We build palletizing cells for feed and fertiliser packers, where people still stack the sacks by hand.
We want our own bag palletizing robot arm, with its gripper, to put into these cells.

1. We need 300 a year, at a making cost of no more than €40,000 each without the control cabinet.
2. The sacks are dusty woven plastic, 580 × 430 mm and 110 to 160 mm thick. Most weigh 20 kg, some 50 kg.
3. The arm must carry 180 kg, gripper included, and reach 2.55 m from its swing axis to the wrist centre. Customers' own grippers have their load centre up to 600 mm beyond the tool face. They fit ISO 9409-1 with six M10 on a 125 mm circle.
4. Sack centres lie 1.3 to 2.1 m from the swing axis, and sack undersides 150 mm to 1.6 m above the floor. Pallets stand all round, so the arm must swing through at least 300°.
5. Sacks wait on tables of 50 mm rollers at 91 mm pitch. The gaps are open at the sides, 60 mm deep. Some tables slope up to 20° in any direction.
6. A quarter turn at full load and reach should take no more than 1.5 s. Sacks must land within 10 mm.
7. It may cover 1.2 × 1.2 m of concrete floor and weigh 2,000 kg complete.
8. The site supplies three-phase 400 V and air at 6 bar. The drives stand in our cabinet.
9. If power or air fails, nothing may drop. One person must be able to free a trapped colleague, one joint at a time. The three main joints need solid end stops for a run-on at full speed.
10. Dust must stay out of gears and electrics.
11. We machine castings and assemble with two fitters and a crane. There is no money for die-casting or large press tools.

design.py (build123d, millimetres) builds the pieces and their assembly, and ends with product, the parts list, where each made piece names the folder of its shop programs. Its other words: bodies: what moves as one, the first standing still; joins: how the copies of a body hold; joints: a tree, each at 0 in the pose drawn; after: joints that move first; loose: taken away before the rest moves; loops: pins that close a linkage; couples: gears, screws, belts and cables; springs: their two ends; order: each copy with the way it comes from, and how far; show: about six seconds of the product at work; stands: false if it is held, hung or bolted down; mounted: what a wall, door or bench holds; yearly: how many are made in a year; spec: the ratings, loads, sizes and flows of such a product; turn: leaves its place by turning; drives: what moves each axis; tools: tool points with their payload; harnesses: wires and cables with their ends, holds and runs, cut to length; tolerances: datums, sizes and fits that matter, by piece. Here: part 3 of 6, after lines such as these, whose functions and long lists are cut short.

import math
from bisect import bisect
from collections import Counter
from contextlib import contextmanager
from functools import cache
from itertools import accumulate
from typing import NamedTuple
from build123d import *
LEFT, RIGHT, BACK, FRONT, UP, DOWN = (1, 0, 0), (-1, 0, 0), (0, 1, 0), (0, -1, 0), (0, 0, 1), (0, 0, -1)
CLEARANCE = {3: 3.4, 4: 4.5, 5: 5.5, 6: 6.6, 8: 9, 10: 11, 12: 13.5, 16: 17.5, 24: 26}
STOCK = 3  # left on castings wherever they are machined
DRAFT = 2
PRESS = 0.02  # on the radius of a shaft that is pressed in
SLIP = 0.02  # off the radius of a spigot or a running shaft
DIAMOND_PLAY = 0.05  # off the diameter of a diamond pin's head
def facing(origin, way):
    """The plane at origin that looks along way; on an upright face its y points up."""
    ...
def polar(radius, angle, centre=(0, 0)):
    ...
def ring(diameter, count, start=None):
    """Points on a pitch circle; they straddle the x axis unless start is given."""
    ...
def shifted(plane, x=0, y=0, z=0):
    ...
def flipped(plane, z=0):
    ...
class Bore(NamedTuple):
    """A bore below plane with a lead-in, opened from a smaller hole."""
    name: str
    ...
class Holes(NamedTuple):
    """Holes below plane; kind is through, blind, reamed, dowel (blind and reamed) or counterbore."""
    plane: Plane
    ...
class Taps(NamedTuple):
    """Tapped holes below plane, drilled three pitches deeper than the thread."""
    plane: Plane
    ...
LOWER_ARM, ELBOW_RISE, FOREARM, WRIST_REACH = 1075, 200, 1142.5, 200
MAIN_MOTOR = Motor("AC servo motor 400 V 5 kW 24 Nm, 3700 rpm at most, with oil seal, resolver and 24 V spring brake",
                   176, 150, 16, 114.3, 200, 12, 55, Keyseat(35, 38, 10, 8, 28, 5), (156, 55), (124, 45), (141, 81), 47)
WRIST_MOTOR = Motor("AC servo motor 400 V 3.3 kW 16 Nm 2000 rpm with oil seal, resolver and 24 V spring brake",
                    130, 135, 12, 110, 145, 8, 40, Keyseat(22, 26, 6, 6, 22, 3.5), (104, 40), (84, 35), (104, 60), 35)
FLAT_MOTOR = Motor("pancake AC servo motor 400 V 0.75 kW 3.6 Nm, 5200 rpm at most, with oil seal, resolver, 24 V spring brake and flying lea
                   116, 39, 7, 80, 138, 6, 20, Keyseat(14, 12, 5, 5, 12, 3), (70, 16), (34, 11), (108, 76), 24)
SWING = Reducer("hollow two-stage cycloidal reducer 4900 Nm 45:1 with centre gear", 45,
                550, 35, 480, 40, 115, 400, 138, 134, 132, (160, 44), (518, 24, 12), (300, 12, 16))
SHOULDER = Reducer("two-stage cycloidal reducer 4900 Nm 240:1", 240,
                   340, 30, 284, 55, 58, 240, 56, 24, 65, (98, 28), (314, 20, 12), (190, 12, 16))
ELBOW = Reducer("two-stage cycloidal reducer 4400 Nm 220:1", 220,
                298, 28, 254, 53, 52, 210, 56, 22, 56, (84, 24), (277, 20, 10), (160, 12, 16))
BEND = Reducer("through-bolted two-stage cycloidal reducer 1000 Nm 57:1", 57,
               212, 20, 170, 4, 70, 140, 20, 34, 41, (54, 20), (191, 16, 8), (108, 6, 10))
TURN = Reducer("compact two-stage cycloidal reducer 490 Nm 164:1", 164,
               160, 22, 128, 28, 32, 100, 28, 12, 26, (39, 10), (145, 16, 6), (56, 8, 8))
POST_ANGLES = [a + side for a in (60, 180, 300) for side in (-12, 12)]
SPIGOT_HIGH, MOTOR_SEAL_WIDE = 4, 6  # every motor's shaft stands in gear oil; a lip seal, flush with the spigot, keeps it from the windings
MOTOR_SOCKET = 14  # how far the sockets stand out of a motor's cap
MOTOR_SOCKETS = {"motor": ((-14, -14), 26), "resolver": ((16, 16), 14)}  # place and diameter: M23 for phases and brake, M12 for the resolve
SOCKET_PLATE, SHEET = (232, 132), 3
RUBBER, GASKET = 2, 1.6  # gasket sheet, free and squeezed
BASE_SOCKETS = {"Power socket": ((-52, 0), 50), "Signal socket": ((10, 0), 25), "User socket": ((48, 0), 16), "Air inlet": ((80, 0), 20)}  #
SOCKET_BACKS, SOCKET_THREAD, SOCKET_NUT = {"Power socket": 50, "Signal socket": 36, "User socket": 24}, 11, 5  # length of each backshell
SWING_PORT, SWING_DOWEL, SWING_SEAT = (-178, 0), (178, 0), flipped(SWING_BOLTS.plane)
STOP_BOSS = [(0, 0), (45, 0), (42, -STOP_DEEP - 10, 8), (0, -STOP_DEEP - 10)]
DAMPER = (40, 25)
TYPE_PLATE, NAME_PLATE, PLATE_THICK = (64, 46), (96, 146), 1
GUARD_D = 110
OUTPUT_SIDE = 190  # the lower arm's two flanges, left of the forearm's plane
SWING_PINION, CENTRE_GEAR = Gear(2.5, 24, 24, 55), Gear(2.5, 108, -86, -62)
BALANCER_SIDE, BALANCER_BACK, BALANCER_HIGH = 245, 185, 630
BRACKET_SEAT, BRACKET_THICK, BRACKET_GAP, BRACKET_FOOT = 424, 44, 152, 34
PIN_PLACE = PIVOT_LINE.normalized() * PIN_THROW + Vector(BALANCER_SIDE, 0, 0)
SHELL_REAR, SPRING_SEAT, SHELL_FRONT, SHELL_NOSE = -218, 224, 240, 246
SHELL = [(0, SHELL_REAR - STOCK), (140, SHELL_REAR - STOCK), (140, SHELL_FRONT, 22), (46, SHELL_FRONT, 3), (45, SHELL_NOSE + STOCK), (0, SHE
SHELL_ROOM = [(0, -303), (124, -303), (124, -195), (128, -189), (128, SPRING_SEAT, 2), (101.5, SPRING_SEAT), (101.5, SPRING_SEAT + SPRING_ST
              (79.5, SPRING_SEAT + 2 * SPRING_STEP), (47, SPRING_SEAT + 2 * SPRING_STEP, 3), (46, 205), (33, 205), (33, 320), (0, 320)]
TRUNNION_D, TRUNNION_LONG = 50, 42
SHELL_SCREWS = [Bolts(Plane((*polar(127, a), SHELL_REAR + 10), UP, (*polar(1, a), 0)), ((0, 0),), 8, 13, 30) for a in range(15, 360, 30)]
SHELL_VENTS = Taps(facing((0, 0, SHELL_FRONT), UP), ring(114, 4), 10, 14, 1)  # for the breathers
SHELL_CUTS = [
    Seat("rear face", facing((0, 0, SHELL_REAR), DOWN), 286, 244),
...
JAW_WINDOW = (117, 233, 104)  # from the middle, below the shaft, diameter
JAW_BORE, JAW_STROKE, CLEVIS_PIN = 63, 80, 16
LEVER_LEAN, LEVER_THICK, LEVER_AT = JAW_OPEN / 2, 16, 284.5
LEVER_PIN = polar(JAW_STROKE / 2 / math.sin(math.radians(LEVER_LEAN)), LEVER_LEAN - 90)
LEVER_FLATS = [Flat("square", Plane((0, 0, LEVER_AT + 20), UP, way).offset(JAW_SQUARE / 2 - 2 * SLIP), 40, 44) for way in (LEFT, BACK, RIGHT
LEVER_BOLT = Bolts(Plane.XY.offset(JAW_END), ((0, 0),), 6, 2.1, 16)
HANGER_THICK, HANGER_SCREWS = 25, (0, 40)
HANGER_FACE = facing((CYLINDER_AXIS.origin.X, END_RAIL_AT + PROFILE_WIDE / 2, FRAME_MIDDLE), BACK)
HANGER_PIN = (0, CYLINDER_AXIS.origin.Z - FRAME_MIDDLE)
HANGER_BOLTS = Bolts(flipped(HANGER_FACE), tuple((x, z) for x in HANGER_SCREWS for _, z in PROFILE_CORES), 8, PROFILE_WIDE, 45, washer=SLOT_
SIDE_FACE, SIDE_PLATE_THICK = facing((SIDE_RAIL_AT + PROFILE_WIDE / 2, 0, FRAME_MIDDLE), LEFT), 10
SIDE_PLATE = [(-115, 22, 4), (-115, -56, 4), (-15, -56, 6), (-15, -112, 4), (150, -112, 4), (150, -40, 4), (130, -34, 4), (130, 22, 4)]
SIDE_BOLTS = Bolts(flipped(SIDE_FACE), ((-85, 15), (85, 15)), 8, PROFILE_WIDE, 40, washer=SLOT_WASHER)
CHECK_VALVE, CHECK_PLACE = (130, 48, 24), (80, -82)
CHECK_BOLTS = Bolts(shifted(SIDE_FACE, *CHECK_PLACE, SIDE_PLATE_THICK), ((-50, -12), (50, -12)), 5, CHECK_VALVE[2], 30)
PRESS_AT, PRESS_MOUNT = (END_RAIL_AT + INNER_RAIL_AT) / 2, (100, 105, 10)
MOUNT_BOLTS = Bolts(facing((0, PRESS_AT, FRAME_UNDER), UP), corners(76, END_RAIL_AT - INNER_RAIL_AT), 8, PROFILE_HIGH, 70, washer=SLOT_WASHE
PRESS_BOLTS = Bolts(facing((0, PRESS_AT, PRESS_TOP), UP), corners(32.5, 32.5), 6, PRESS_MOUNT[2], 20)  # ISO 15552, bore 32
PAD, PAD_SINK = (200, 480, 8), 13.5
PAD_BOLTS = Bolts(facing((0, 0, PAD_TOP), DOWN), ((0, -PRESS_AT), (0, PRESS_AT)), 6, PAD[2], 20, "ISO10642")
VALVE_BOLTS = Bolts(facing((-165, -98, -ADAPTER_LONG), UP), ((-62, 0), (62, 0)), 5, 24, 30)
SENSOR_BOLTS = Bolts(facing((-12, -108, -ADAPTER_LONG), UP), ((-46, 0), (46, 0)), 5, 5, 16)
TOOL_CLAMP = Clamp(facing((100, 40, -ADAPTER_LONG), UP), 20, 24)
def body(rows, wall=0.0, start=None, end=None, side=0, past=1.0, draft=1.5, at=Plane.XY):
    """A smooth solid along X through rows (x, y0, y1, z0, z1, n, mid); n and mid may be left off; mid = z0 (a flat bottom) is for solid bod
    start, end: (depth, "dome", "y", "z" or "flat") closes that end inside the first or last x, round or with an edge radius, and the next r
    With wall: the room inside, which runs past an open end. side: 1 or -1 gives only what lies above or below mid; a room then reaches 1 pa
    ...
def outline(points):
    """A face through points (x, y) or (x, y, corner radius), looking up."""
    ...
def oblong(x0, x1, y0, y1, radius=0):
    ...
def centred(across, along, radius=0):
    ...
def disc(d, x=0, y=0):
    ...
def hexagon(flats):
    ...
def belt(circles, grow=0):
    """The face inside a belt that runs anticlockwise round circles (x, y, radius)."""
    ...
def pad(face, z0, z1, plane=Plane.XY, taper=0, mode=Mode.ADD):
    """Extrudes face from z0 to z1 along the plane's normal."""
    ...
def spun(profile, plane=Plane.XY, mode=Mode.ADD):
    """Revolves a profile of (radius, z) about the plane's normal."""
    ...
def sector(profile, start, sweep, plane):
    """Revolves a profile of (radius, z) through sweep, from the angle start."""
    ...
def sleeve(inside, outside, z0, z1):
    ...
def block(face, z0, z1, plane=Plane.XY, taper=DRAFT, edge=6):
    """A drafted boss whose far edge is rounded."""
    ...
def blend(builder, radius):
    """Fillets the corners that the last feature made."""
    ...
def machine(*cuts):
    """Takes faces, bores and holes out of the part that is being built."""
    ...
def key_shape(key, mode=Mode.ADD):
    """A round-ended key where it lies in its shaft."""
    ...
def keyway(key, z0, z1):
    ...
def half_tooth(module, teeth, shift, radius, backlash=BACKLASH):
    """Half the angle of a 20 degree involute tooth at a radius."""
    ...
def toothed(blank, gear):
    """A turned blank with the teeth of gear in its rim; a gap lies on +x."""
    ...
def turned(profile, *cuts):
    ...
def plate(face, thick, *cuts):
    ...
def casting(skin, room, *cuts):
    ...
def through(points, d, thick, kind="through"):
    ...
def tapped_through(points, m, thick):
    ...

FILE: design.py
# ================================================================ Balancer
@cache
def shell_skin():
    collar = BRACKET_GAP - 3.2 + STOCK
    with BuildPart() as skin:
        spun(SHELL, facing((0, 0, 0), UP).rotated((0, 0, 90)))
        for way in (LEFT, RIGHT):
            spun([(0, 120), (46, 120), (44, collar), (28, collar), (28, collar + TRUNNION_LONG), (0, collar + TRUNNION_LONG)], facing((0, 0, 0), way))
            blend(skin, 6)
    return skin.part


def make_balancer_shell():
    return casting(shell_skin(), turned(SHELL_ROOM), SHELL_VENTS, *SHELL_CUTS)


def lid_taps():
    return [LID_JACKS, *[bolts._replace(plane=shifted(bolts.plane, -SHELL_REAR)).tapped() for bolts in SHELL_SCREWS]]


def make_balancer_lid():
    return turned(SHELL_LID, *lid_taps())


def make_guide_tube():
    return turned(GUIDE_TUBE)


def make_guide_bush():
    return turned(GUIDE_BUSH)


def make_guide_ring():
    return turned(GUIDE_RING)


def make_piston_rod():
    return turned(ROD)


def make_rod_nose():
    return turned(ROD_NOSE, NOSE_PINS)


def make_piston():
    return turned(PISTON, PISTON_PINS)


def coil(wire, outside, _):
    return turned(sleeve(outside - 2 * wire, outside, 0, SPRING_FITTED))


def make_outer_spring():
    return coil(*OUTER_SPRING)


def make_middle_spring():
    return coil(*MIDDLE_SPRING)


def make_inner_spring():
    return coil(*INNER_SPRING)


def eye_outline():
    with BuildSketch() as sketch:
        Circle(EYE_RADIUS)
        Rectangle(EYE_NECK, EYE_REACH + STOCK, align=(Align.CENTER, Align.MAX))
        fillet(sketch.vertices().filter_by_position(Axis.Y, -EYE_RADIUS, -EYE_NECK), 14)
    return sketch.face()


def eye_skin():
    with BuildPart() as skin:
        pad(eye_outline(), 0, EYE_WIDE / 2, facing((0, 0, 0), LEFT), 1.5)
        mirror(about=Plane.YZ)
    return skin.part


def eye_room():
    return EYE_FACE * turned([(0, 25), (37, 25), (37, -30.5), (31, -30.5), (31, -EYE_WIDE - 25), (0, -EYE_WIDE - 25)])


def make_balancer_eye():
    return casting(eye_skin(), eye_room(), *EYE_CUTS)


def make_eye_ring():
    return turned(EYE_RING)


def make_eye_shaft():
    return turned(EYE_SHAFT, EYE_BOLT.tapped())


def make_eye_washer():
    return turned(EYE_WASHER)


@cache
def bracket_skin():
    side = facing((0, 0, 0), LEFT)
    with BuildPart() as skin:
        pad(outline(BRACKET), 0, BRACKET_THICK / 2 - 1, side, 1)
        add(block(oblong(-22, 22, 56, BRACKET_HIGH - 56, 16), BRACKET_THICK / 2, 10, side, 5, 4), mode=Mode.SUBTRACT)
        mirror(about=Plane.YZ)
        pad(disc(84), -2, STOCK, BRACKET_FACE, 5)
    return skin.part


def bracket_room():
    return BRACKET_FACE * turned(sleeve(0, 52, -BRACKET_THICK - 25, 25))


def make_balancer_bracket():
    return casting(bracket_skin(), bracket_room(), *BRACKET_SCREW_SEATS, *BRACKET_CUTS)


# ================================================================ Lower arm
def elbow_lug():
    """It grows out of the hub, and reaches over the skirt."""
    halves = [[(*polar(ELBOW_BLOCK[2] + behind, buffer.angle - 90 * buffer.way, polar(out, buffer.angle)), *corner) for out, behind, *corner in ELBOW_LUG] for buffer in ELBOW_BUFFERS]
    hub, inner = facing((0, 0, LOWER_ARM), LEFT), ELBOW_LUG_SIDES[0]
    with BuildPart() as lug:
        pad(outline(halves[0] + halves[1][::-1]), *ELBOW_LUG_SIDES, hub)
        spun([(0, inner), (166, inner), (153, SKIRT_EDGE + 2), (153, SKIRT_FLOOR + 4), (0, SKIRT_FLOOR + 4)], hub, Mode.SUBTRACT)
    return lug.part


def head_rib():
    with BuildPart() as rib:
        pad(outline(HEAD_RIB_PLAN), 50, 170, facing((0, 0, 0), FRONT), DRAFT)
        pad(outline(HEAD_RIB), 0, RAIL_FACE, facing((0, 0, 0), LEFT), mode=Mode.INTERSECT)
        crest = rib.edges().filter_by_position(Axis.Y, -170, -100)
        fillet(crest - crest.filter_by(Axis.X), 6)
    return rib.part


@cache
def arm_skin():
    side = facing((0, 0, 0), LEFT)
    with BuildPart() as skin:
        add(body(ARM_ROWS, at=ARM_LOFT))
        for (z, cover), drive in zip(ARM_HUBS, (SHOULDER, ELBOW)):
            rim, skirt = OUTPUT_SIDE - HUB_PILOT, drive.d / 2 + 2
            spun([(0, cover + STOCK), (HUB_RADIUS + 3, cover + STOCK), (HUB_RADIUS + 30, cover + 70), (0, cover + 70)], shifted(side, 0, z), Mode.SUBTRACT)
            spun([(0, rim), (98, rim), (100, rim - STOCK), (HUB_RADIUS - 5, rim - STOCK), (HUB_RADIUS - 2, SKIRT_FLOOR), (skirt - 1, SKIRT_FLOOR, 3), (skirt, SKIRT_EDGE, 2),
                  (skirt + SKIRT_WALL, SKIRT_EDGE, 3), (skirt + SKIRT_WALL, 203, 8), (HUB_RADIUS, 214, 10), (HUB_RADIUS, cover + STOCK), (0, cover + STOCK)], shifted(side, 0, z))
        add(block(oblong(-RAIL_WIDE / 2, RAIL_WIDE / 2, RAIL_FROM, RAIL_TO, 12), 350, RAIL_FACE + STOCK, side, edge=3))
        ear = facing((BALANCER_SIDE + (EAR_NEAR + EAR_FAR) / 2, 0, 0), LEFT)
        for half in (1, -1):
            add(block(belt([(PIN_PLACE.Y, PIN_PLACE.Z, 48), (50, 0, 82)]), 0, half * ((EAR_FAR - EAR_NEAR) / 2 - 2), ear))
        spun(sleeve(0, 78, EAR_NEAR - EAR_FAR, STOCK), EAR_FACE)
        spun(sleeve(0, 68, -24, STOCK), ARM_STOP_SEAT)
        add(elbow_lug())
        add(head_rib())
        add(block(centred(*(v + 8 for v in NAME_PLATE), 8), -15, 0, NAME_SEAT, edge=2))
        add(block(centred(60, 76, 8), -24, 0, HUB_PAD, edge=3))
    return skin.part


@cache
def arm_room():
    side = facing((0, 0, 0), LEFT)
    with BuildPart() as room:
        add(body(ARM_ROWS, ARM_WALL, at=ARM_LOFT))
        for (z, cover), bolts in zip(ARM_HUBS, ARM_BOLTS):
            floor, web, dish = OUTPUT_SIDE + bolts.grip + 2, OUTPUT_SIDE + ARM_WALL, math.hypot(*bolts.points[0]) - 22
            pad(disc(2 * HUB_RADIUS, 0, z), 150, floor + 6, side, mode=Mode.SUBTRACT)
            spun([(0, cover - 20), (HUB_RADIUS + 11, cover - 20), (HUB_RADIUS + 47, cover + 70), (0, cover + 70)], shifted(side, 0, z), Mode.SUBTRACT)
            spun([(0, web), (dish - 2, web, 6), (dish, floor, 2), (HUB_ROOM, floor, 1.5), (HUB_ROOM, 440), (0, 440)], shifted(side, 0, z))
        spun(STOP_BOSS, ARM_STOP_SEAT, Mode.SUBTRACT)
    return room.part


def make_lower_arm():
    return casting(arm_skin(), arm_room(), *ARM_VENTS, ARM_KNOCK_OUT, *ARM_SPOT_FACES, *ARM_CUTS)


def make_name_plate():
    return plate(centred(*NAME_PLATE, 4), PLATE_THICK)


def make_shoulder_cover():
    return plate(disc(HUB_COVER), SHEET, HUB_COVER_BOLTS[0].clear(Plane.XY))


def make_elbow_cover():
    return plate(disc(HUB_COVER), SHEET, HUB_COVER_BOLTS[1].clear(Plane.XY), Holes(WRAP_CLAMP.plane, WRAP_CLAMP.bolts.points, CLEARANCE[5], SHEET))


def strap_walls():
    """Half of the foot, the two eyes and the web between them, before the eyes are cored."""
    with BuildPart() as walls:
        pad(oblong(-16, PACK_EYE[0], 0, STRAP_BOLTS[0].grip), 0, STRAP_WIDE / 2, STRAP_MIDDLE, STRAP_DRAFT)
        pad(belt([(*PACK_EYE[:2], 1.4), (*DRESS_EYE[:2], 1.4)]), 0, STRAP_WIDE / 2, STRAP_MIDDLE, STRAP_DRAFT)
        for x, y, bore in (PACK_EYE, DRESS_EYE):
            spun([(0, 0), (bore / 2 + STRAP_WALL, 0), (bore / 2 + STRAP_WALL - STRAP_LEAN, STRAP_WIDE / 2), (0, STRAP_WIDE / 2)], shifted(STRAP_MIDDLE, x, y))
            fillet(walls.edges(Select.NEW).filter_by_position(Axis.Y, 1 - STRAP_WIDE / 2, -1), STRAP_CORNER)
    return walls.part


def strap_blank():
    """Two eyes on a foot, drafted both ways from the rib in its middle."""
    walls = strap_walls()
    rib = belt([(-8, 8, 7), *[(x, y, bore / 2 + STRAP_WALL + STRAP_RIB) for x, y, bore in (PACK_EYE, DRESS_EYE, PACK_EYE)]]) - oblong(-20, 40, -40, 1)
    with BuildPart() as strap:
        pad(oblong(-40, 220, -40, 110), 0, 1.5, STRAP_MIDDLE)
        add(walls)
        blend(strap, STRAP_ROOT)
        pad(rib, 0, 2 + STRAP_ROOT, STRAP_MIDDLE, STRAP_DRAFT, Mode.INTERSECT)
        add(walls)
        for x, y, bore in (PACK_EYE, DRESS_EYE):
            spun([(0, 0), (bore / 2, 0), (bore / 2 + STRAP_LEAN, STRAP_WIDE / 2), (0, STRAP_WIDE / 2)], shifted(STRAP_MIDDLE, x, y), Mode.SUBTRACT)
        mirror(about=STRAP_MIDDLE)
    return strap.part


def make_cable_strap():
    with BuildPart() as strap:
        add(strap_blank())
        machine(STRAP_BOLTS[0].clear(Plane.XY))
    return strap.part


# ================================================================ Arm housing and axis 4
def horn():
    """The finger that meets the buffers of axis 3, on a buttress that spreads its load over the drum."""
    side = Plane((0, 0, 0), (0, *polar(1, HORN_ANGLE)), LEFT)
    with BuildPart() as stop:
        sector(BUTTRESS, -60, 120, side)
        pad(outline(BUTTRESS_PLAN), 0, OUTPUT_SIDE, side, mode=Mode.INTERSECT)
        sector(HORN, -HORN_SWEEP / 2, HORN_SWEEP, side)
        steps = stop.edges().filter_by(GeomType.LINE).filter_by_position(Axis.X, HORN_STEP - 1, HORN_STEP + 1)
        fillet(steps.sort_by(Axis.Y)[1:3], 8)
    return stop.part


@cache
def housing_skin():
    side = facing((0, 0, 0), LEFT)
    with BuildPart() as skin:
        add(block(belt(GEAR_CASE, GEAR_RIM), HOUSING_BACK + STOCK, 95, ROLL_AXIS, 1, 12))
        add(block(disc(78), 100, 86, LAY_AXIS, 8, 4))
        spun(HOUSING_BARREL, ROLL_AXIS)
        add(block(outline(HOUSING_FLANK), 52, 111, side, edge=20))
        spun(ELBOW_DRUM, side)
        add(horn())
        add(block(belt(HOUSING_RIB), 95, 130, side, 4, 4))
        add(block(centred(54, 100, 10), -70, 0, SHELF_BOLTS.plane, edge=3))
        add(block(centred(34, 64, 8), -14, 0, CREST_CLAMP.plane, edge=2))
        pad(oblong(-60, 110, -52, 52, 12), -USER_LUG, 0, USER_FACE)
    return skin.part


@cache
def housing_room():
    with BuildPart() as room:
        spun(HOUSING_ROOM, ROLL_AXIS)
        add(block(belt(GEAR_CASE, 1), HOUSING_BACK + 60, GEAR_FLOOR, ROLL_AXIS, 1, 3))
        add(block(belt(LEDGE), 0, -LEDGE_THICK, LEDGE_TOP, edge=4), mode=Mode.SUBTRACT)
        spun(ELBOW_ROOM, facing((0, 0, 0), LEFT))
    return room.part


def make_arm_housing():
    return casting(housing_skin(), housing_room(), USER_HOLES, SIGHT_TAP, *HOUSING_MARKS, *HOUSING_CUTS, *LEDGE_CUTS)


@cache
def gear_cover_skin():
    with BuildPart() as skin:
        add(block(belt(GEAR_CASE, GEAR_RIM), -STOCK, COVER_PLATE, edge=2))
        add(block(disc(136), 0, COVER_SEAL, taper=4, edge=3))
        blend(skin, 4)
        add(block(disc(78, *LAY_PLACE), 0, COVER_BOSS, taper=4))
        blend(skin, 4)
        for face in (disc(128), *[belt([(0, 0, 24), (*point, 13)]) for point in ROLL_MOTOR_BOLTS.points]):
            add(block(face, -STOCK - COVER_MOTOR, STOCK, COVER_MOTOR_FACE, edge=1.5))
    return skin.part


@cache
def gear_cover_room():
    with BuildPart() as room:
        spun(sleeve(0, 76, -30, 50))
        spun([(0, -30), (25, -30), (25, COVER_PLATE), (52, COVER_PLATE, 2), (52, 90), (0, 90)], shifted(Plane.XY, *ROLL_MOTOR_PLACE))
    return room.part

def make_gear_cover():
    return casting(gear_cover_skin(), gear_cover_room(), *COVER_CUTS, *COVER_HOLES)


def make_plug_plate():
    return plate(outline(PLUG_PLATE), SHEET, PLUG_PLATE_BOLTS.clear(Plane.XY), *[through([place], d, SHEET) for _, place, d in WRIST_PLUGS.values()])


def make_spindle_shim():
    return make_shim(*SPINDLE_SHIM)


def make_roll_spindle():
    with BuildPart() as spindle:
        spun(SPINDLE)
        spun(SPINDLE_ROOM, mode=Mode.SUBTRACT)
        key_shape(SPINDLE_KEY, Mode.SUBTRACT)
        machine(*SPINDLE_HOLES)
    return spindle.part


def make_roll_wheel():
    with BuildPart() as wheel:
        toothed(ROLL_WHEEL_BLANK, ROLL_WHEEL)
        keyway(SPINDLE_KEY, WHEEL_SHOULDER, ROLL_WHEEL.z1)
    return wheel.part


def make_layshaft():
    with BuildPart() as shaft:
        toothed(LAYSHAFT, LAY_PINION)
        key_shape(LAY_KEY, Mode.SUBTRACT)
    return shaft.part


def make_lay_wheel():
    with BuildPart() as wheel:
        toothed(LAY_WHEEL_BLANK, LAY_WHEEL)
        keyway(LAY_KEY, LAY_PINION.z1, HOUSING_BACK)
    return wheel.part


def make_roll_pinion():
    with BuildPart() as pinion:
        toothed(ROLL_PINION_BLANK, ROLL_PINION)
        keyway(WRIST_MOTOR.key, 0, WRIST_MOTOR.reach)
    return pinion.part


def shelf_cuts():
    return [SHELF_BOLTS.clear(Plane.XY), *[clamp.bolts.tapped(SHELF_BOLTS.grip + 2) for clamp in SHELF_CLAMPS]]


def make_cable_shelf():
    return plate(outline(SHELF), SHELF_BOLTS.grip, *shelf_cuts())


def user_box_skin():
    return block(centred(*USER_BOX[:2], 12), -STOCK, USER_BOX[2], taper=0, edge=11)


def user_box_room():
    across, along, deep = USER_BOX
    with BuildPart() as room:
        add(block(centred(across - 2 * USER_BOX_WALL, along - 2 * USER_BOX_WALL, 8), -40, deep - USER_BOX_WALL, taper=0, edge=7))
        for x, y in USER_BOLTS.points:
            spun([(0, -STOCK), (6.5, -STOCK), (6.5, 24, 3), (0, 24)], shifted(Plane.XY, x, y), Mode.SUBTRACT)
    return room.part


def make_user_box():
    return casting(user_box_skin(), user_box_room(), *USER_CUTS)


def make_user_gasket():
    return plate(centred(*USER_BOX[:2], 12) - centred(78, 82, 6), RUBBER, through(USER_BOLTS.points, CLEARANCE[USER_BOLTS.m], RUBBER))


# ================================================================ Forearm and wrist
def make_forearm_tube():
    return casting(turned(FOREARM_TUBE), turned(FOREARM_ROOM), *FOREARM_CUTS)


@cache
def wrist_skin():
    with BuildPart() as skin:
        spun(WRIST_BARREL, WRIST_AXIS)
        add(body(NECK_ROWS, at=NECK_LOFT))
        spun(WRIST_HUB, BEND_AXIS)
        for bolts in HOSE_BAR_BOLTS:
            add(block(centred(124, 30, 8), -36, 0, shifted(bolts.plane, -bolts.plane.origin.X), 4, 2))
        add(block(disc(48), -28, STOCK, HOIST_TAP.plane, 4, 2))
    return skin.part


@cache
def wrist_room():
    with BuildPart() as room:
        spun(WRIST_ROOM, WRIST_AXIS)
        spun(sleeve(0, 62, -110, -11), BEND_AXIS)
        spun([(0, 42), (13, 42, 6), (13, 130), (0, 130)], BEND_AXIS)
        add(Solid.make_loft([(facing(point, BACK) * disc(CABLE_WAY_D)).outer_wire() for point in CABLE_WAY]))
    return room.part


def make_wrist_housing():
    with BuildPart() as housing:
        add(casting(wrist_skin(), wrist_room(), WRIST_DRAINS, PINION_SEAT, NECK_BOLTS.tapped(), *WRIST_CUTS))
        pad(disc(CIRCLIP_GROOVE[0]), 0, CIRCLIP_GROOVE[1], PINION_GROOVE, mode=Mode.SUBTRACT)
    return housing.part


def make_bend_shaft():
    with BuildPart() as shaft:
        spun(BEND_SHAFT)
        key_shape(PINION_KEY, Mode.SUBTRACT)
        key_shape(SHAFT_KEY, Mode.SUBTRACT)
    return shaft.part


def make_coupling():
    with BuildPart() as coupling:
        spun(COUPLING)
        keyway(SHAFT_KEY, 0, WRIST_REAR)
    return coupling.part


def make_tie_rod():
    return turned(TIE_ROD)


def hose_bar_cuts():
    return [HOSE_BAR_BOLTS[0].clear(Plane.XY), through([(HOSE_EYE[0], 0)], HOSE_EYE[1], HOSE_BAR[2])]


def make_hose_bar():
    return plate(centred(*HOSE_BAR[:2]), HOSE_BAR[2], *hose_bar_cuts())


def trunnion_cuts():
    return [TRUNNION_BOLTS.clear(Plane.XY, 7), Holes(Plane.XY.offset(TRUNNION_BOLTS.grip + 7), TRUNNION_BOLTS.points, 11, 7, "counterbore"), TRUNNION_CLIP.bolts.tapped()]


def make_wrist_trunnion():
    return turned(WRIST_TRUNNION, *trunnion_cuts())


@cache
def tilt_skin():
    with BuildPart() as skin:
        for half in (1, -1):
            add(block(outline(YOKE), 0, half * YOKE_WIDE / 2, facing((0, 0, 0), FRONT), edge=5))
        spun([(0, -153), (82, -153), (83, YOKE_TOP, 4), (0, YOKE_TOP)])
        spun(DRUM, BEND_AXIS)
        add(block(belt(CHEEK), CHEEK_OUT + STOCK, CHEEK_IN, BEND_AXIS))
    return skin.part


@cache
def tilt_room():
    with BuildPart() as room:
        spun(sleeve(0, 164, -160, DRUM_IN + 6), BEND_AXIS)
        add(block(belt(CHEEK_ROOM), CHEEK_OUT + 40, CHEEK_FLOOR, BEND_AXIS, 1, 3))
        spun(sleeve(0, 86, CHEEK_IN - 6, CHEEK_OUT), BEND_AXIS)
        pad(disc(LEAD_HOLE[2], *LEAD_HOLE[:2]), CHEEK_IN - 6, CHEEK_OUT, BEND_AXIS)
        spun([(0, -200), (61, -200), (61, -120), (37, -120), (37, -100), (0, -100)])
    return room.part


def make_tilting_housing():
    return casting(tilt_skin(), tilt_room(), CHEEK_TIES, CHEEK_CLIP.bolts.tapped(), *TILT_MARKS, *TILT_CUTS)


def make_cheek_cover():
    return plate(belt(CHEEK), CHEEK_BOLTS.grip, CHEEK_BOLTS.clear(Plane.XY))


def drum_cover_holes():
    return through(DRUM_BOLTS.points, CLEARANCE[DRUM_BOLTS.m], DRUM_BOLTS.grip - BEND.flange)


def make_drum_cover():
    return turned(DRUM_COVER, drum_cover_holes())


def tool_disc_cuts():
    return [DISC_BOLTS.clear(), TOOL_BOLTS.tapped(24), Holes(TOOL_BOLTS.plane, TOOL_DOWEL, 10, 12, "dowel"),
            Holes(DISC_BOLTS.plane.offset(DISC_BOLTS.grip), DISC_DOWELS, 10, DISC_BOLTS.grip, "reamed")]


def make_tool_disc():
    return turned(TOOL_DISC, *tool_disc_cuts())


# ================================================================ Gripper
def adapter_cuts():
    top = Plane.XY
    return [Holes(top, TOOL_BOLTS.points, CLEARANCE[TOOL_BOLTS.m], TOOL_BOLTS.grip), Holes(top, TOOL_DOWEL, 10, TOOL_BOLTS.grip, "reamed"), ADAPTER_BOLTS.tapped(),
            Holes(ADAPTER_BOLTS.plane, ADAPTER_DOWELS, 10, 14, "dowel")]


def make_gripper_adapter():
    return turned(ADAPTER, *adapter_cuts())


def top_plate_cuts():
    thick = TOP_PLATE[2]
    seen = lambda bolts: [tuple(bolts.plane.from_local_coords(point))[:2] for point in bolts.points]
    return [through(ADAPTER_BOLTS.points, CLEARANCE[ADAPTER_BOLTS.m], thick), through(ADAPTER_DOWELS, 10, thick, "reamed"),
            *[tapped_through(seen(bolts), bolts.m, thick) for bolts in (TOP_BOLTS, VALVE_BOLTS, SENSOR_BOLTS, TOOL_CLAMP.bolts)]]


def make_top_plate():
    return plate(centred(*TOP_PLATE[:2], 6), TOP_PLATE[2], *top_plate_cuts())


@cache
def profile_section():
    """Slot 8 aluminium profile, 30 by 60."""
    slots = [Pos(0, y) * Rot(0, 0, turn) * Pos(0, PROFILE_WIDE / 2) * outline(PROFILE_SLOT) for _, y in PROFILE_CORES for turn in (90, 270, 0 if y > 0 else 180)]
    return (centred(PROFILE_WIDE, PROFILE_HIGH, 2) - slots - [disc(PROFILE_CORE, x, y) for x, y in PROFILE_CORES] - centred(22, 9, 2)).face()


def rail_cuts(length, down, across, tapped):
    """Screw holes down through a rail and across it, and threads in its cores; the rail lies along z, its top toward +y."""
    return [Holes(facing((0, PROFILE_HIGH / 2, 0), BACK), tuple((0, z) for z in down), 8.5, PROFILE_HIGH),
            *[Holes(facing((PROFILE_WIDE / 2, 0, 0), LEFT), tuple((y, z) for _, y in PROFILE_CORES), 8.5, PROFILE_WIDE) for z in across],
            *[Taps(facing((0, 0, 0), way).offset(length / 2), PROFILE_CORES, 8, 24) for way in (UP, DOWN) if tapped]]


def side_rail_cuts():
    return [*rail_cuts(SIDE_RAIL, sorted({y for _, y in TOP_BOLTS.points}), sorted({y for y, _ in CORNER_BOLTS.points}), False),
            Holes(facing((PROFILE_WIDE / 2, 0, 0), LEFT), tuple((-y, z) for z, y in SIDE_BOLTS.points), 8.5, PROFILE_WIDE)]


def cross_rail_cuts(end):
    side = 1 if end else -1
    return rail_cuts(CROSS_RAIL, sorted({x for x, _ in MOUNT_BOLTS.points} | {side * x for x in BLOCK_SCREWS}), [HANGER_FACE.origin.X - x for x in HANGER_SCREWS if end], True)


def rail(length, cuts):
    with BuildPart() as piece:
        pad(profile_section(), -length / 2, length / 2)
        machine(*cuts)
    return piece.part


def make_side_rail():
    return rail(SIDE_RAIL, side_rail_cuts())


def make_end_rail():
    return rail(CROSS_RAIL, cross_rail_cuts(True))


def make_inner_rail():
    return rail(CROSS_RAIL, cross_rail_cuts(False))


def bearing_block_cuts():
    return [Bore("bush seat", Plane.XY.offset(BLOCK_THICK), JAW_BUSH[1], BLOCK_THICK + 0.3, lead=0.5),
            Taps(facing((0, -BLOCK_HIGH, BLOCK_THICK / 2), FRONT), tuple((x - JAW_SIDE, 0) for x in BLOCK_SCREWS), 8, 23)]


def make_bearing_block():
    return plate(outline(BLOCK), BLOCK_THICK, *bearing_block_cuts())


def make_jaw_shaft():
    with BuildPart() as shaft:
        spun(JAW_SHAFT)
        machine(JAW_FLAT, *LEVER_FLATS, JAW_BOLTS.tapped(), LEVER_BOLT.tapped())
    return shaft.part


def jaw_outline(reach):
    """A jaw plate seen flat, the shaft at the origin and the tine tips reach below it."""
    hip, (neck, shoulder), (x, y, window) = ((TINES - 1) * TINE_PITCH + TINE_WIDE) / 2, JAW_NECK, JAW_WINDOW
    comb = []
    for k in range(TINES):
        left, right = -hip + k * TINE_PITCH, -hip + k * TINE_PITCH + TINE_WIDE
        comb += [(left, -TINE_ARCH, 25), (left, -reach, 12), (right, -reach, 12), (right, -TINE_ARCH, 25)]
    edge = [(hip, -JAW_HIP, 20), (neck, -shoulder, 20), (neck, JAW_HEAD, 5), (-neck, JAW_HEAD, 5), (-neck, -shoulder, 20), (-hip, -JAW_HIP, 20)]
    holes = [disc(window, side * x, -y) for side in (1, -1)] + [disc(CLEARANCE[JAW_BOLTS.m], *point) for point in JAW_BOLTS.points]
    return (outline(edge + comb[1:-1]) - holes).face()


def make_jaw_plate():
    """Its outer face lies on z = 0, and the tines are bent up."""
    bent = [(JAW_HEAD, 0), (-JAW_DEEP, 0, JAW_BEND + JAW_PLATE), (-JAW_DEEP, TINE_LONG), (JAW_PLATE - JAW_DEEP, TINE_LONG),
            (JAW_PLATE - JAW_DEEP, JAW_PLATE, JAW_BEND), (JAW_HEAD, JAW_PLATE)]
    with BuildPart() as jaw:
        pad(outline(bent), -SIDE_RAIL / 2, SIDE_RAIL / 2, Plane.YZ)
        pad(jaw_outline(JAW_DEEP + TINE_LONG), 0, TINE_LONG, mode=Mode.INTERSECT)
        fillet(jaw.edges().group_by(Axis.Z)[-1].filter_by(Axis.Y), 12)
    return jaw.part


def lever_outline():
    return belt([(0, 0, 24), (*LEVER_PIN, 16)])


def lever_cuts():
    return [through([(0, 0)], JAW_SQUARE - 0.5, LEVER_THICK), through([LEVER_PIN], CLEVIS_PIN, LEVER_THICK, "reamed")]


def make_jaw_lever():
    with BuildPart() as lever:
        pad(lever_outline(), 0, LEVER_THICK)
        machine(*lever_cuts())
        pad(centred(JAW_SQUARE, JAW_SQUARE), 0, LEVER_THICK, mode=Mode.SUBTRACT)
    return lever.part


def hanger_outline():
    return oblong(-15, HANGER_SCREWS[1] + 15, -56, PROFILE_HIGH / 2)


def hanger_cuts():
    return [tapped_through(HANGER_BOLTS.points, HANGER_BOLTS.m, HANGER_THICK), tapped_through([HANGER_PIN], 12, HANGER_THICK)]


def make_cylinder_hanger():
    return plate(hanger_outline(), HANGER_THICK, *hanger_cuts())


def side_plate_cuts():
    return [tapped_through([(x, -y) for x, y in SIDE_BOLTS.points], SIDE_BOLTS.m, SIDE_PLATE_THICK),
            tapped_through([(x + CHECK_PLACE[0], y + CHECK_PLACE[1]) for x, y in CHECK_BOLTS.points], CHECK_BOLTS.m, SIDE_PLATE_THICK)]


def make_side_plate():
    return plate(outline(SIDE_PLATE), SIDE_PLATE_THICK, *side_plate_cuts())


def press_mount_cuts():
    return [tapped_through(MOUNT_BOLTS.points, MOUNT_BOLTS.m, PRESS_MOUNT[2]), PRESS_BOLTS.clear(Plane.XY)]


def make_press_mount():
    return plate(centred(*PRESS_MOUNT[:2]), PRESS_MOUNT[2], *press_mount_cuts())


def make_hold_down_plate():
    with BuildPart() as pad_plate:
        pad(centred(*PAD[:2], 40), 0, PAD[2])
        with Locations(*[shifted(facing((0, 0, 0), DOWN), *point) for point in PAD_BOLTS.points]):
            CounterSinkHole(CLEARANCE[PAD_BOLTS.m] / 2, PAD_SINK / 2, counter_sink_angle=90)
    return pad_plate.part


# ================================================================ Bought: motors
def make_o_ring(bore, cord):
    with BuildPart() as o_ring:
        Torus((bore + cord) / 2, cord / 2)
    return o_ring.part


def flange_ring(motor):
    """Bore and cord of the O-ring in a motor's flange, and the depth of its groove."""
    return round(motor.spigot) + 3, 2, 1.55


def motor_levels(motor):
    """Where the windings begin and end, the diameter of the stator pack, and that of the rotor."""
    wall = round(motor.length / 8) + 3
    return -wall, wall - motor.length, *motor.core


def motor_bearing_size(motor):
    return motor.key.shaft + 0.1, round(1.9 * motor.key.shaft), round(motor.length / 8)


def make_motor_case(motor):
    front, rear, pack, _ = motor_levels(motor)
    _, seat, wide = motor_bearing_size(motor)
    notch = motor.circle / math.sqrt(8) - motor.m
    bore, cord, groove = flange_ring(motor)
    with BuildPart() as case:
        pad(centred(motor.side, motor.side) & disc(motor.circle + 2.6 * motor.m), -motor.length, 0)
        for turn in range(0, 360, 90):
            pad(Rot(0, 0, turn) * oblong(notch, motor.side, notch, motor.side, motor.m), -motor.length, -motor.flange, mode=Mode.SUBTRACT)
        spun([(0, 0), (motor.spigot / 2 - SLIP, 0), (motor.spigot / 2 - SLIP, SPIGOT_HIGH - 0.5), (motor.spigot / 2 - 0.5, SPIGOT_HIGH), (0, SPIGOT_HIGH)])
        spun(sleeve(bore, bore + 2.7 * cord, -groove, 0), mode=Mode.SUBTRACT)
        spun(sleeve(0, pack, rear, front), mode=Mode.SUBTRACT)
        spun(sleeve(0, seat, rear - wide, front + wide), mode=Mode.SUBTRACT)
        spun(sleeve(0, motor.key.shaft + 1, -motor.length, SPIGOT_HIGH), mode=Mode.SUBTRACT)
        spun(sleeve(0, motor.seal, SPIGOT_HIGH - MOTOR_SEAL_WIDE, SPIGOT_HIGH), mode=Mode.SUBTRACT)
        machine(Holes(Plane.XY, ring(motor.circle, 4), CLEARANCE[motor.m], motor.flange))
    return case.part


def make_motor_stator(motor):
    front, rear, pack, rotor = motor_levels(motor)
    head, inside, outside = (front - rear) / 7, rotor / 2 + 0.8, pack / 2
    return turned([(inside, rear + head), (inside + 3, rear + head), (inside + 4, rear + 1), (outside - 7, rear + 1), (outside - 6, rear + head), (outside, rear + head),
                   (outside, front - head), (outside - 6, front - head), (outside - 7, front - 1), (inside + 4, front - 1), (inside + 3, front - head), (inside, front - head)])


def make_motor_rotor(motor):
    """Shaft with its key, magnet drum, brake disc and resolver rotor."""
    front, rear, _, drum = motor_levels(motor)
    shaft, brake = motor.key.shaft, -motor.length - motor.brake[1]
    with BuildPart() as rotor:
        spun([(0, brake + 1), (shaft / 2, brake + 1), (shaft / 2, motor.reach - 0.5), (shaft / 2 - 0.5, motor.reach), (0, motor.reach)])
        spun(sleeve(0, shaft + 6, rear + 0.05, front - 0.05))
        spun(sleeve(0, drum, rear + (front - rear) / 7, front - (front - rear) / 7))
        spun(sleeve(0, 0.75 * motor.brake[0], -motor.length - 0.2 * motor.brake[1], -motor.length - 0.4))
        spun(sleeve(0, 0.3 * motor.cap[0], brake - 0.6 * motor.cap[1], brake + 1))
        key_shape(motor.key)
    return rotor.part


def make_motor_bearing(motor):
    bore, seat, wide = motor_bearing_size(motor)
    return turned(sleeve(bore, seat, 0, wide))


def make_motor_brake(motor):
    (d, long), top = motor.brake, -motor.length
    inside, room = motor.key.shaft / 2 + 1, top - 0.2 * long - 0.4
    return turned([(0.4 * d, top), (d / 2, top), (d / 2, top - long, long / 10), (inside, top - long), (inside, room), (0.4 * d, room)])


def make_motor_resolver(motor):
    """The resolver's stator in the end cap, which carries the two sockets."""
    (d, long), top = motor.cap, -motor.length - motor.brake[1]
    with BuildPart() as resolver:
        spun([(0.15 * d + 0.5, top), (d / 2, top), (d / 2, top - long, long / 8), (0, top - long), (0, top - 0.75 * long), (0.15 * d + 0.5, top - 0.75 * long)])
        if motor is not FLAT_MOTOR:
            for place, socket in MOTOR_SOCKETS.values():
                pad(disc(socket, *place), top - long - MOTOR_SOCKET, top - long)
        if motor.side == MAIN_MOTOR.side:
            add(block(oblong(-36, 36, top - long + 6, top, 6), 0.4 * d, motor.side / 2 + 14, facing((0, 0, 0), BACK), edge=4))
    return resolver.part


def motor_parts(motor, places):
    """Copies of each part of a motor, for every place where one stands."""
    front, rear, _, _ = motor_levels(motor)
    parts = {"case": make_motor_case(motor), "stator": make_motor_stator(motor), "brake": make_motor_brake(motor), "resolver": make_motor_resolver(motor)}
    bore, cord, groove = flange_ring(motor)
    rotor, bearing, o_ring = make_motor_rotor(motor), make_motor_bearing(motor), make_o_ring(bore, cord)
    seal = make_seal(motor.key.shaft, motor.seal, MOTOR_SEAL_WIDE)
    return {**{name: [place * part for place, _ in places] for name, part in parts.items()},
            "O-ring": [place * Pos(0, 0, -groove / 2) * o_ring for place, _ in places],
            "seal": [on(place, flipped(Plane.XY, SPIGOT_HIGH)) * seal for place, _ in places],
            "rotor": [place * Rot(0, 0, turn) * rotor for place, turn in places],
            "bearing": [place * Pos(0, 0, z) * bearing for place, _ in places for z in (front, rear - motor_bearing_size(motor)[2])]}


# ================================================================ Bought: reducers
def race(drive):
    """Half the section of a main bearing, and the heights at which the two begin."""
    half = round((drive.pilot - drive.carrier) / 6)
    return half, (drive.level(0.22) - 2 * half, drive.level(0.63))


def pilot_ring(drive):
    """Cord of the O-ring round a reducer's pilot, the depth of its groove, and its height."""
    cord = 4 if drive is SWING else 3
    return cord, 0.75 * cord, drive.flange + 10 if drive is BEND else -9


def make_reducer_case(drive):
    half, (rear, front) = race(drive)
    cord, groove, level = pilot_ring(drive)
    inside, seat, pilot, nose = drive.carrier / 2 + 1, drive.carrier / 2 + half, drive.pilot / 2 - SLIP, drive.out - min(half, 8)
    with BuildPart() as case:
        spun([(seat, -drive.back), (pilot - 1, -drive.back), (pilot, 1 - drive.back), (pilot, 0), (drive.d / 2, 0), (drive.d / 2, drive.flange - 1), (drive.d / 2 - 1, drive.flange),
              (pilot, drive.flange), (pilot, nose - 1), (pilot - 1, nose), (seat, nose), (seat, front), (inside, front), (inside, rear + 2 * half), (seat, rear + 2 * half)])
        spun(sleeve(drive.pilot - 2 * groove, drive.pilot, level - 0.7 * cord, level + 0.7 * cord), mode=Mode.SUBTRACT)
        machine(drive.case_bolts(Plane.XY, 0).clear())
    return case.part


def crank_places(drive):
    return ring(2 * drive.crank, 3, 0)


def make_reducer_carrier(drive):
    """Output plate and back plate, joined by six posts."""
    half, (rear, front) = race(drive)
    rim, seat, back = drive.carrier / 2 - SLIP, drive.carrier / 2 - half, rear + 2 * half
    centre = {SWING: GUARD_D / 2 + 0.5, BEND: drive.bore / 2 + 0.05}.get(drive, 0)
    with BuildPart() as carrier:
        spun([(drive.bore / 2 + 0.05, -drive.back), (rim, -drive.back), (rim, rear - 0.05), (seat, rear - 0.05), (seat, back), (drive.bore / 2 + 0.05, back)])
        for angle in POST_ANGLES:
            pad(disc(drive.post[1], *polar(drive.post[0], angle)), back, front)
        spun([(centre, front), (seat, front), (seat, front + 2 * half + 0.05), (rim, front + 2 * half + 0.05), (rim, drive.out - 1), (rim - 1, drive.out), (centre, drive.out)])
        for point in crank_places(drive):
            pad(disc(drive.post[1], *point), drive.level(0.06), drive.level(0.7), mode=Mode.SUBTRACT)
        if drive is BEND:
            spun([(centre, drive.out), (34 - SLIP, drive.out), (34 - SLIP, drive.out + 4), (33, drive.out + 5), (centre, drive.out + 5)])
            machine(Holes(Plane.XY.offset(drive.out), BEND_BOLTS.points, CLEARANCE[BEND_BOLTS.m], BEND_BOLTS.grip), BEND_DOWELS._replace(plane=Plane.XY.offset(drive.out)))
        else:
            machine(Holes(*output_taps(drive)[:4], "counterbore"))
        if drive is TURN:
            machine(Holes(Plane.XY.offset(drive.out), DISC_DOWELS, 10, 12, "dowel"))
        if drive is SWING:
            machine(Holes(Plane.XY.offset(drive.out), (SWING_DOWEL,), 10, 13, "dowel"), Holes(Plane.XY.offset(drive.out), (SWING_PORT,), 10, drive.out - front),
                    Holes(facing((-rim, 0, front + 2 * half + 4), RIGHT), ((0, 0),), 7, rim + SWING_PORT[0]))
    return carrier.part


def output_taps(drive):
    return Taps(Plane.XY.offset(drive.out), ring(*drive.output[:2]), drive.output[2], 2 * drive.output[2] + 1)


def make_reducer_disc(drive):
    """A cycloid disc, its lobes not drawn."""
    holes = [disc(drive.bore + 2), *[disc(drive.post[1] + 2, *polar(drive.post[0], a)) for a in POST_ANGLES], *[disc(1.4 * drive.post[1], *p) for p in crank_places(drive)]]
    return plate(disc(drive.carrier + 1) - holes, drive.level(0.36) - drive.level(0.22) - 1)


def make_reducer_crank(drive):
    """A crankshaft with its eccentrics and its spur gear, the teeth not drawn."""
    journal, spur = drive.post[1] / 2, drive.crank - drive.sun / 2 - 0.3
    levels = [drive.level(share) for share in (0.06, 0.22, 0.52, 0.62, 0.7)]
    steps = [(r, z) for r, z0, z1 in zip((journal, 1.4 * journal, spur, journal), levels, levels[1:]) for z in (z0, z1)]
    return turned([(0, levels[0]), *steps, (0, levels[-1])])

def make_reducer_bearing(drive):
    half, _ = race(drive)
    return turned(sleeve(drive.carrier - 2 * half + 0.1, drive.carrier + 2 * half, 0, 2 * half))


def make_reducer_input(drive, motor, face, motor_face):
    """The input gear, pressed and keyed on the motor's shaft."""
    hub, bore, tip = motor.key.shaft / 2 + motor.key.width * 0.8, (motor.key.shaft - PRESS) / 2, (face.origin - motor_face.origin).length + drive.level(0.61)
    with BuildPart() as gear:
        spun([(bore, 5), (hub, 5), (hub, motor.reach + 8), (drive.sun / 2, motor.reach + 12), (drive.sun / 2, tip), (0, tip), (0, motor.reach), (bore, motor.reach)])
        keyway(motor.key, 0, motor.reach)
    return gear.part


def make_bend_input():
    journal, collar = BEND.bore / 2, BEND.out - HUB_RIGHT - WHEEL_BACK - WHEEL_SHIM[2]
    low, high = BEND.level(0.52), BEND.level(0.63) - 0.1
    with BuildPart() as shaft:
        spun([(0, -BEND.back), (journal, -BEND.back), (journal, low), (BEND.sun / 2, low), (BEND.sun / 2, high), (journal, high), (journal, collar),
              ((WHEEL_KEY.shaft + PRESS) / 2, collar), ((WHEEL_KEY.shaft + PRESS) / 2, collar + 19), (0, collar + 19)])
        key_shape(WHEEL_KEY, Mode.SUBTRACT)
    return shaft.part


def make_centre_gear():
    bore, sun, clip, end = GUARD_D / 2 + 2, SWING.sun / 2, SWING.level(0.22) + 0.1, SWING.level(0.63) - 0.1
    with BuildPart() as gear:
        toothed([(bore, CENTRE_GEAR.z0), (CENTRE_GEAR.tip, CENTRE_GEAR.z0), (CENTRE_GEAR.tip, CENTRE_GEAR.z1), (80, CENTRE_GEAR.z1), (80, -SWING.back - 0.1),
                 (SWING.bore / 2, -SWING.back - 0.1), (SWING.bore / 2, clip), (SWING.bore / 2 + 0.9, clip), (SWING.bore / 2 + 0.9, clip + 3), (sun, clip + 3), (sun, end), (bore, end)], CENTRE_GEAR)
    return gear.part


def reducer_parts(drive, place, turn):
    """Copies of each part of a reducer whose carrier is turned in its case."""
    inner = place * Rot(0, 0, turn)
    half, levels = race(drive)
    cord, groove, level = pilot_ring(drive)
    bearing, cycloid, crank = make_reducer_bearing(drive), make_reducer_disc(drive), make_reducer_crank(drive)
    return {"case": place * make_reducer_case(drive), "carrier": inner * make_reducer_carrier(drive),
            "seal": place * Pos(0, 0, drive.out - min(half, 8) - half - 2) * make_seal(drive.carrier, drive.carrier + 2 * half, half + 2),
            "O-ring": place * Pos(0, 0, level) * make_o_ring(drive.pilot - groove - cord, cord),
            "bearing": [place * Pos(0, 0, z) * bearing for z in levels],
            "disc": [inner * Pos(0, 0, drive.level(share) + 0.5) * cycloid for share in (0.22, 0.36)],
            "crank": [inner * Pos(*point) * crank for point in crank_places(drive)]}


def make_bevel_gear(teeth, mate, back, key, hub):
    """A straight bevel gear with its apex at the origin, its back on z = back and a tooth on +x."""
    cone = math.atan2(teeth, mate)
    sin, cos, slant = math.sin(cone), math.cos(cone), BEVEL_MODULE * math.hypot(teeth, mate) / 2
    at = lambda rise, size=1: ((slant * sin + rise * cos) * size, (slant * cos - rise * sin) * size)
    rises = [BEVEL_MODULE * v for v in (-1.25, -0.6, 0, 0.5, 1.1)]
    flank = []
    for rise in rises:
        half = half_tooth(BEVEL_MODULE, teeth / cos, 0, BEVEL_MODULE * teeth / cos / 2 + rise) / cos
        flank.append(polar(at(rise)[0] / at(rise)[1], 180 / teeth - half))
    gap = [*flank, *[(x, -y) for x, y in flank[::-1]]]
    toe = 1 - BEVEL_FACE / slant
    heel, nose = at(-2.2 * BEVEL_MODULE), at(-1.6 * BEVEL_MODULE, toe)
    with BuildPart() as gear:
        spun([(key.shaft / 2, nose[1]), nose, at(BEVEL_MODULE, toe), at(BEVEL_MODULE), heel, (hub / 2, heel[1]), (hub / 2, back), (key.shaft / 2, back)])
        space = Solid.make_loft([Wire.make_polygon([(x * z, y * z, z) for x, y in gap]) for z in (8, heel[1])], ruled=True)
        with PolarLocations(0, teeth, 180 / teeth):
            add(space, mode=Mode.SUBTRACT)
        keyway(key, 0, back)
    return gear.part


# ================================================================ Bought: bearings, seals and small parts
def make_inner_ring(bore, outside, wide, lean=0):
    """The inner ring with its row of rollers; lean slants the races of a taper roller bearing."""
    r, step = bore / 2, (outside - bore) / 20
    return turned([(r + 0.6, 0), (r + 3 * step, 0), (r + 3 * step, 0.15 * wide), (r + (7 - 0.7 * lean) * step - 0.05, 0.15 * wide), (r + (7 + 0.7 * lean) * step - 0.05, 0.85 * wide),
                   (r + 3 * step, 0.85 * wide), (r + 3 * step, wide), (r + 0.6, wide), (r, wide - 0.6), (r, 0.6)])


def make_outer_ring(bore, outside, wide, lean=0):
    r, step, rim = bore / 2, (outside - bore) / 20, outside / 2
    groove = [(r + across * step, along * wide) for across, along in ((6, 1), (6, 0.853), (7, 0.853), (7, 0.147), (6, 0.147), (6, 0))]
    cone = [(r + (7 + lean) * step, wide), (r + (7 - lean) * step, 0)]
    return turned([(rim - 0.6, 0), (rim, 0.6), (rim, wide - 0.6), (rim - 0.6, wide), *(cone if lean else groove)])


def make_needle_bearing(shaft, outside, wide):
    """The ring with its row of needles, whose inner circle is F6."""
    needles, lip, rim = shaft / 2 + 0.012, shaft / 2 + 0.5, outside / 2
    return turned([(lip, 0), (rim - 0.3, 0), (rim, 0.3), (rim, wide - 0.3), (rim - 0.3, wide), (lip, wide), (lip, wide - 2), (needles, wide - 2), (needles, 2), (lip, 2)])


def make_seal(shaft, outside, wide):
    """A radial lip seal, DIN 3760, as it is before fitting."""
    lip, rim = shaft / 2 - 0.6, outside / 2 + 0.2
    third = (rim - lip) / 3
    return turned([(lip, 0), (lip + third, 0), (lip + third, 0.7 * wide), (rim - third, 0.7 * wide), (rim - third, 0), (rim, 0), (rim, wide), (lip + 0.5, wide), (lip, 0.3 * wide)])


def make_bush(bore, outside, long, collar):
    """A flanged bronze bush; the flange is 3 thick, below z = 0."""
    return turned([(bore / 2 + 0.6, -3), (collar / 2, -3), (collar / 2, 0), (outside / 2 + PRESS, 0), (outside / 2 + PRESS, long - 0.5), (outside / 2 - 0.5, long), (bore / 2, long), (bore / 2, -2.4)])


def make_key(key):
    with BuildPart() as piece:
        key_shape(key)
    return piece.part


def make_dowel(d, long):
    return turned([(0, 0), (0.4 * d, 0), (d / 2, d / 10), (d / 2, long - d / 10), (0.4 * d, long), (0, long)])


def make_spring_pin(d, long):
    """As it sits in its hole."""
    with BuildPart() as pin:
        add(make_dowel(d, long))
        pad(disc(d - 2 * SPRING_PIN_WALL), 0, long, mode=Mode.SUBTRACT)
        pad(oblong(0, d, -SPRING_PIN_SLOT / 2, SPRING_PIN_SLOT / 2), 0, long, mode=Mode.SUBTRACT)
    return pin.part


def make_diamond_pin(d, long, shank):
    """The second of two dowels. Its head bears on two lands across x, so the distance to the first may scatter."""
    relief = disc(2 * d) - (disc(d - DIAMOND_PLAY) & outline([(0.4 * d, 0), (0, 0.7 * d), (-0.4 * d, 0), (0, -0.7 * d)]))
    with BuildPart() as pin:
        add(make_dowel(d + 2 * PRESS, long))
        pad(relief, shank, long, mode=Mode.SUBTRACT)
    return pin.part


def second_dowel(points, z):
    """The place of the second point, its x on the line from the first."""
    return Location(Plane((*points[1], z), Vector(points[1]) - Vector(points[0]), UP))


@cache
def make_screw(kind, m, length):
    r = m / 2
    shank = [(0, -length), (r - 0.6, -length), (r, 0.6 - length)]
    cap = {3: 5.5, 4: 7, 5: 8.5, 6: 10, 8: 13, 10: 16}.get(m, 1.5 * m) / 2
    head, top = {"ISO4762": ([(r, 0), (cap, 0), (cap, 0.9 * m), (0.88 * cap, m), (0, m)], m),
                 "ISO7380": ([(r, 0), (0.88 * m, 0), (0.88 * m, 0.1 * m), (0.75 * m, 0.3 * m), (0.4 * m, 0.55 * m), (0, 0.55 * m)], 0.55 * m),
                 "ISO10642": ([(r, -0.62 * m), (1.12 * m, 0), (0, 0)], 0), "ISO4017": ([(r, 0), (0, 0)], 0)}[kind]
    with BuildPart() as screw:
        spun(shank + head)
        if kind == "ISO4017":
            pad(hexagon(1.5 * m), 0, 0.625 * m)
        else:
            pad(hexagon((0.8 if kind == "ISO4762" else 0.6) * m), top - 0.4 * m, top, mode=Mode.SUBTRACT)
    return screw.part


def screws(bolts, *places):
    screw = make_screw(bolts.kind, bolts.m, bolts.length)
    return [place * bolts.plane.location * Pos(x, y, bolts.grip + bolts.washer) * screw for place in places for x, y in bolts.points]


def washers(bolts, *places):
    washer = turned(sleeve(bolts.m + 0.4, 3 * bolts.m, 0, bolts.washer))
    return [place * bolts.plane.location * Pos(x, y, bolts.grip) * washer for place in places for x, y in bolts.points]


def make_socket_nut(thread):
    with BuildPart() as nut:
        pad(hexagon(thread + 6) - disc(thread), 0, SOCKET_NUT)
    return nut.part


def make_lock_nut(bore, outside, wide):
    """A slotted shaft nut, DIN 981; it bears on z = 0."""
    wall = (outside - bore) / 2
    with BuildPart() as nut:
        spun([(bore / 2, 0), (bore / 2 + 0.6 * wall, 0), (outside / 2, wall / 5), (outside / 2, wide), (bore / 2, wide)])
        with PolarLocations(outside / 2, 4):
            Box(0.6 * wall, 2 * wall / 3, 3 * wide, mode=Mode.SUBTRACT)
    return nut.part


def make_shim(bore, outside, thick):
    return turned(sleeve(bore, outside, 0, thick))


def stock_shim(bore, outside, thick):
    """DIN 988, in the middle of its tolerances."""
    return make_shim(bore + 0.15, outside - 0.2, thick)


def make_circlip():
    """DIN 472, as it lies in its groove."""
    eyes = [polar(20.5, side * 16) for side in (1, -1)]
    with BuildPart() as clip:
        pad(disc(CIRCLIP_GROOVE[0]) - disc(42.5, 0.9), 0, CIRCLIP_THICK)
        pad(oblong(0, 30, -4, 4), 0, CIRCLIP_THICK, mode=Mode.SUBTRACT)
        for eye in eyes:
            pad(disc(6, *eye), 0, CIRCLIP_THICK)
        machine(through(eyes, 2.5, CIRCLIP_THICK))
    return clip.part


def make_sight_glass():
    with BuildPart() as glass:
        pad(hexagon(27), 0, 8)
        spun([(0, -10), (SIGHT_TAP.m / 2 - 1, -10), (SIGHT_TAP.m / 2, -9), (SIGHT_TAP.m / 2, 0), (0, 0)])
        pad(disc(18), 6, 8, mode=Mode.SUBTRACT)
    return glass.part


def make_oil_plug(m, long):
    """DIN 906; its taper thread is drawn parallel"""
    with BuildPart() as plug:
        spun([(0, -long), (m / 2 - 1, -long), (m / 2, 1 - long), (m / 2, 0), (0, 0)])
        pad(hexagon(m / 2), -long / 2, 0, mode=Mode.SUBTRACT)
    return plug.part


def make_damper():
    return turned([(0, -16), (6, -16), (6, 0), (DAMPER[0] / 2, 0), (DAMPER[0] / 2 - 1, DAMPER[1], 4), (0, DAMPER[1])])


def make_hoist_eye():
    """A swivel eye, drawn upright and as one piece; its stud lies below z = 0."""
    across = facing((0, 0, 0), FRONT)
    with BuildPart() as eye:
        spun([(0, -20), (7, -20), (8, -19), (8, 0), (18, 0), (18, 14), (0, 14)])
        pad(disc(56, 0, 36), -7, 7, across)
        pad(disc(30, 0, 36), -7, 7, across, mode=Mode.SUBTRACT)
    return eye.part


def make_buffer_block():
    """It is cast on a steel sole, which two sunk screws hold."""
    bolts, high = BUFFER_BOLTS[0], ELBOW_BLOCK[2]
    with BuildPart() as buffer:
        add(block(centred(*ELBOW_BLOCK[:2], 5), 0, high, taper=0, edge=3))
        machine(bolts.clear(Plane.XY), Holes(Plane.XY.offset(high), bolts.points, 15, high - bolts.grip, "counterbore"))
    return buffer.part


def make_panel_socket(name):
    """It goes into its wall from behind: the collar lies below z = 0, and below that the closed backshell over the crimp contacts."""
    d, back = BASE_SOCKETS[name][1], SOCKET_BACKS[name]
    return turned([(0, -back), (0.32 * d, -back), (0.32 * d, 8 - back), (0.46 * d, 12 - back), (0.46 * d, -4), (0.6 * d, -4), (0.6 * d, 0), (d / 2, 0), (d / 2, SOCKET_THREAD),
                   (0.44 * d, SOCKET_THREAD), (0.44 * d, 21), (0.38 * d, 21), (0.38 * d, 12), (0, 12)])


def make_air_inlet(thread):
    return turned([(0, -20), (thread / 2 - 2, -20), (thread / 2 - 2, -14), (thread / 2, -14), (thread / 2, 0), (0.65 * thread, 0), (0.65 * thread, 4),
                   (0.45 * thread, 4), (0.45 * thread, 18), (0.38 * thread, 18), (0.38 * thread, 8), (0, 8)])


def make_grommet(bore, hole, long, *cuts):
    """A slit grommet; its collar lies below z = 0."""
    return turned([(bore / 2, -3), (hole / 2 + 4, -3), (hole / 2 + 4, 0), (0.515 * hole, 0), (0.515 * hole, long - 2), (hole / 2 - 2, long), (bore / 2, long)], *cuts)
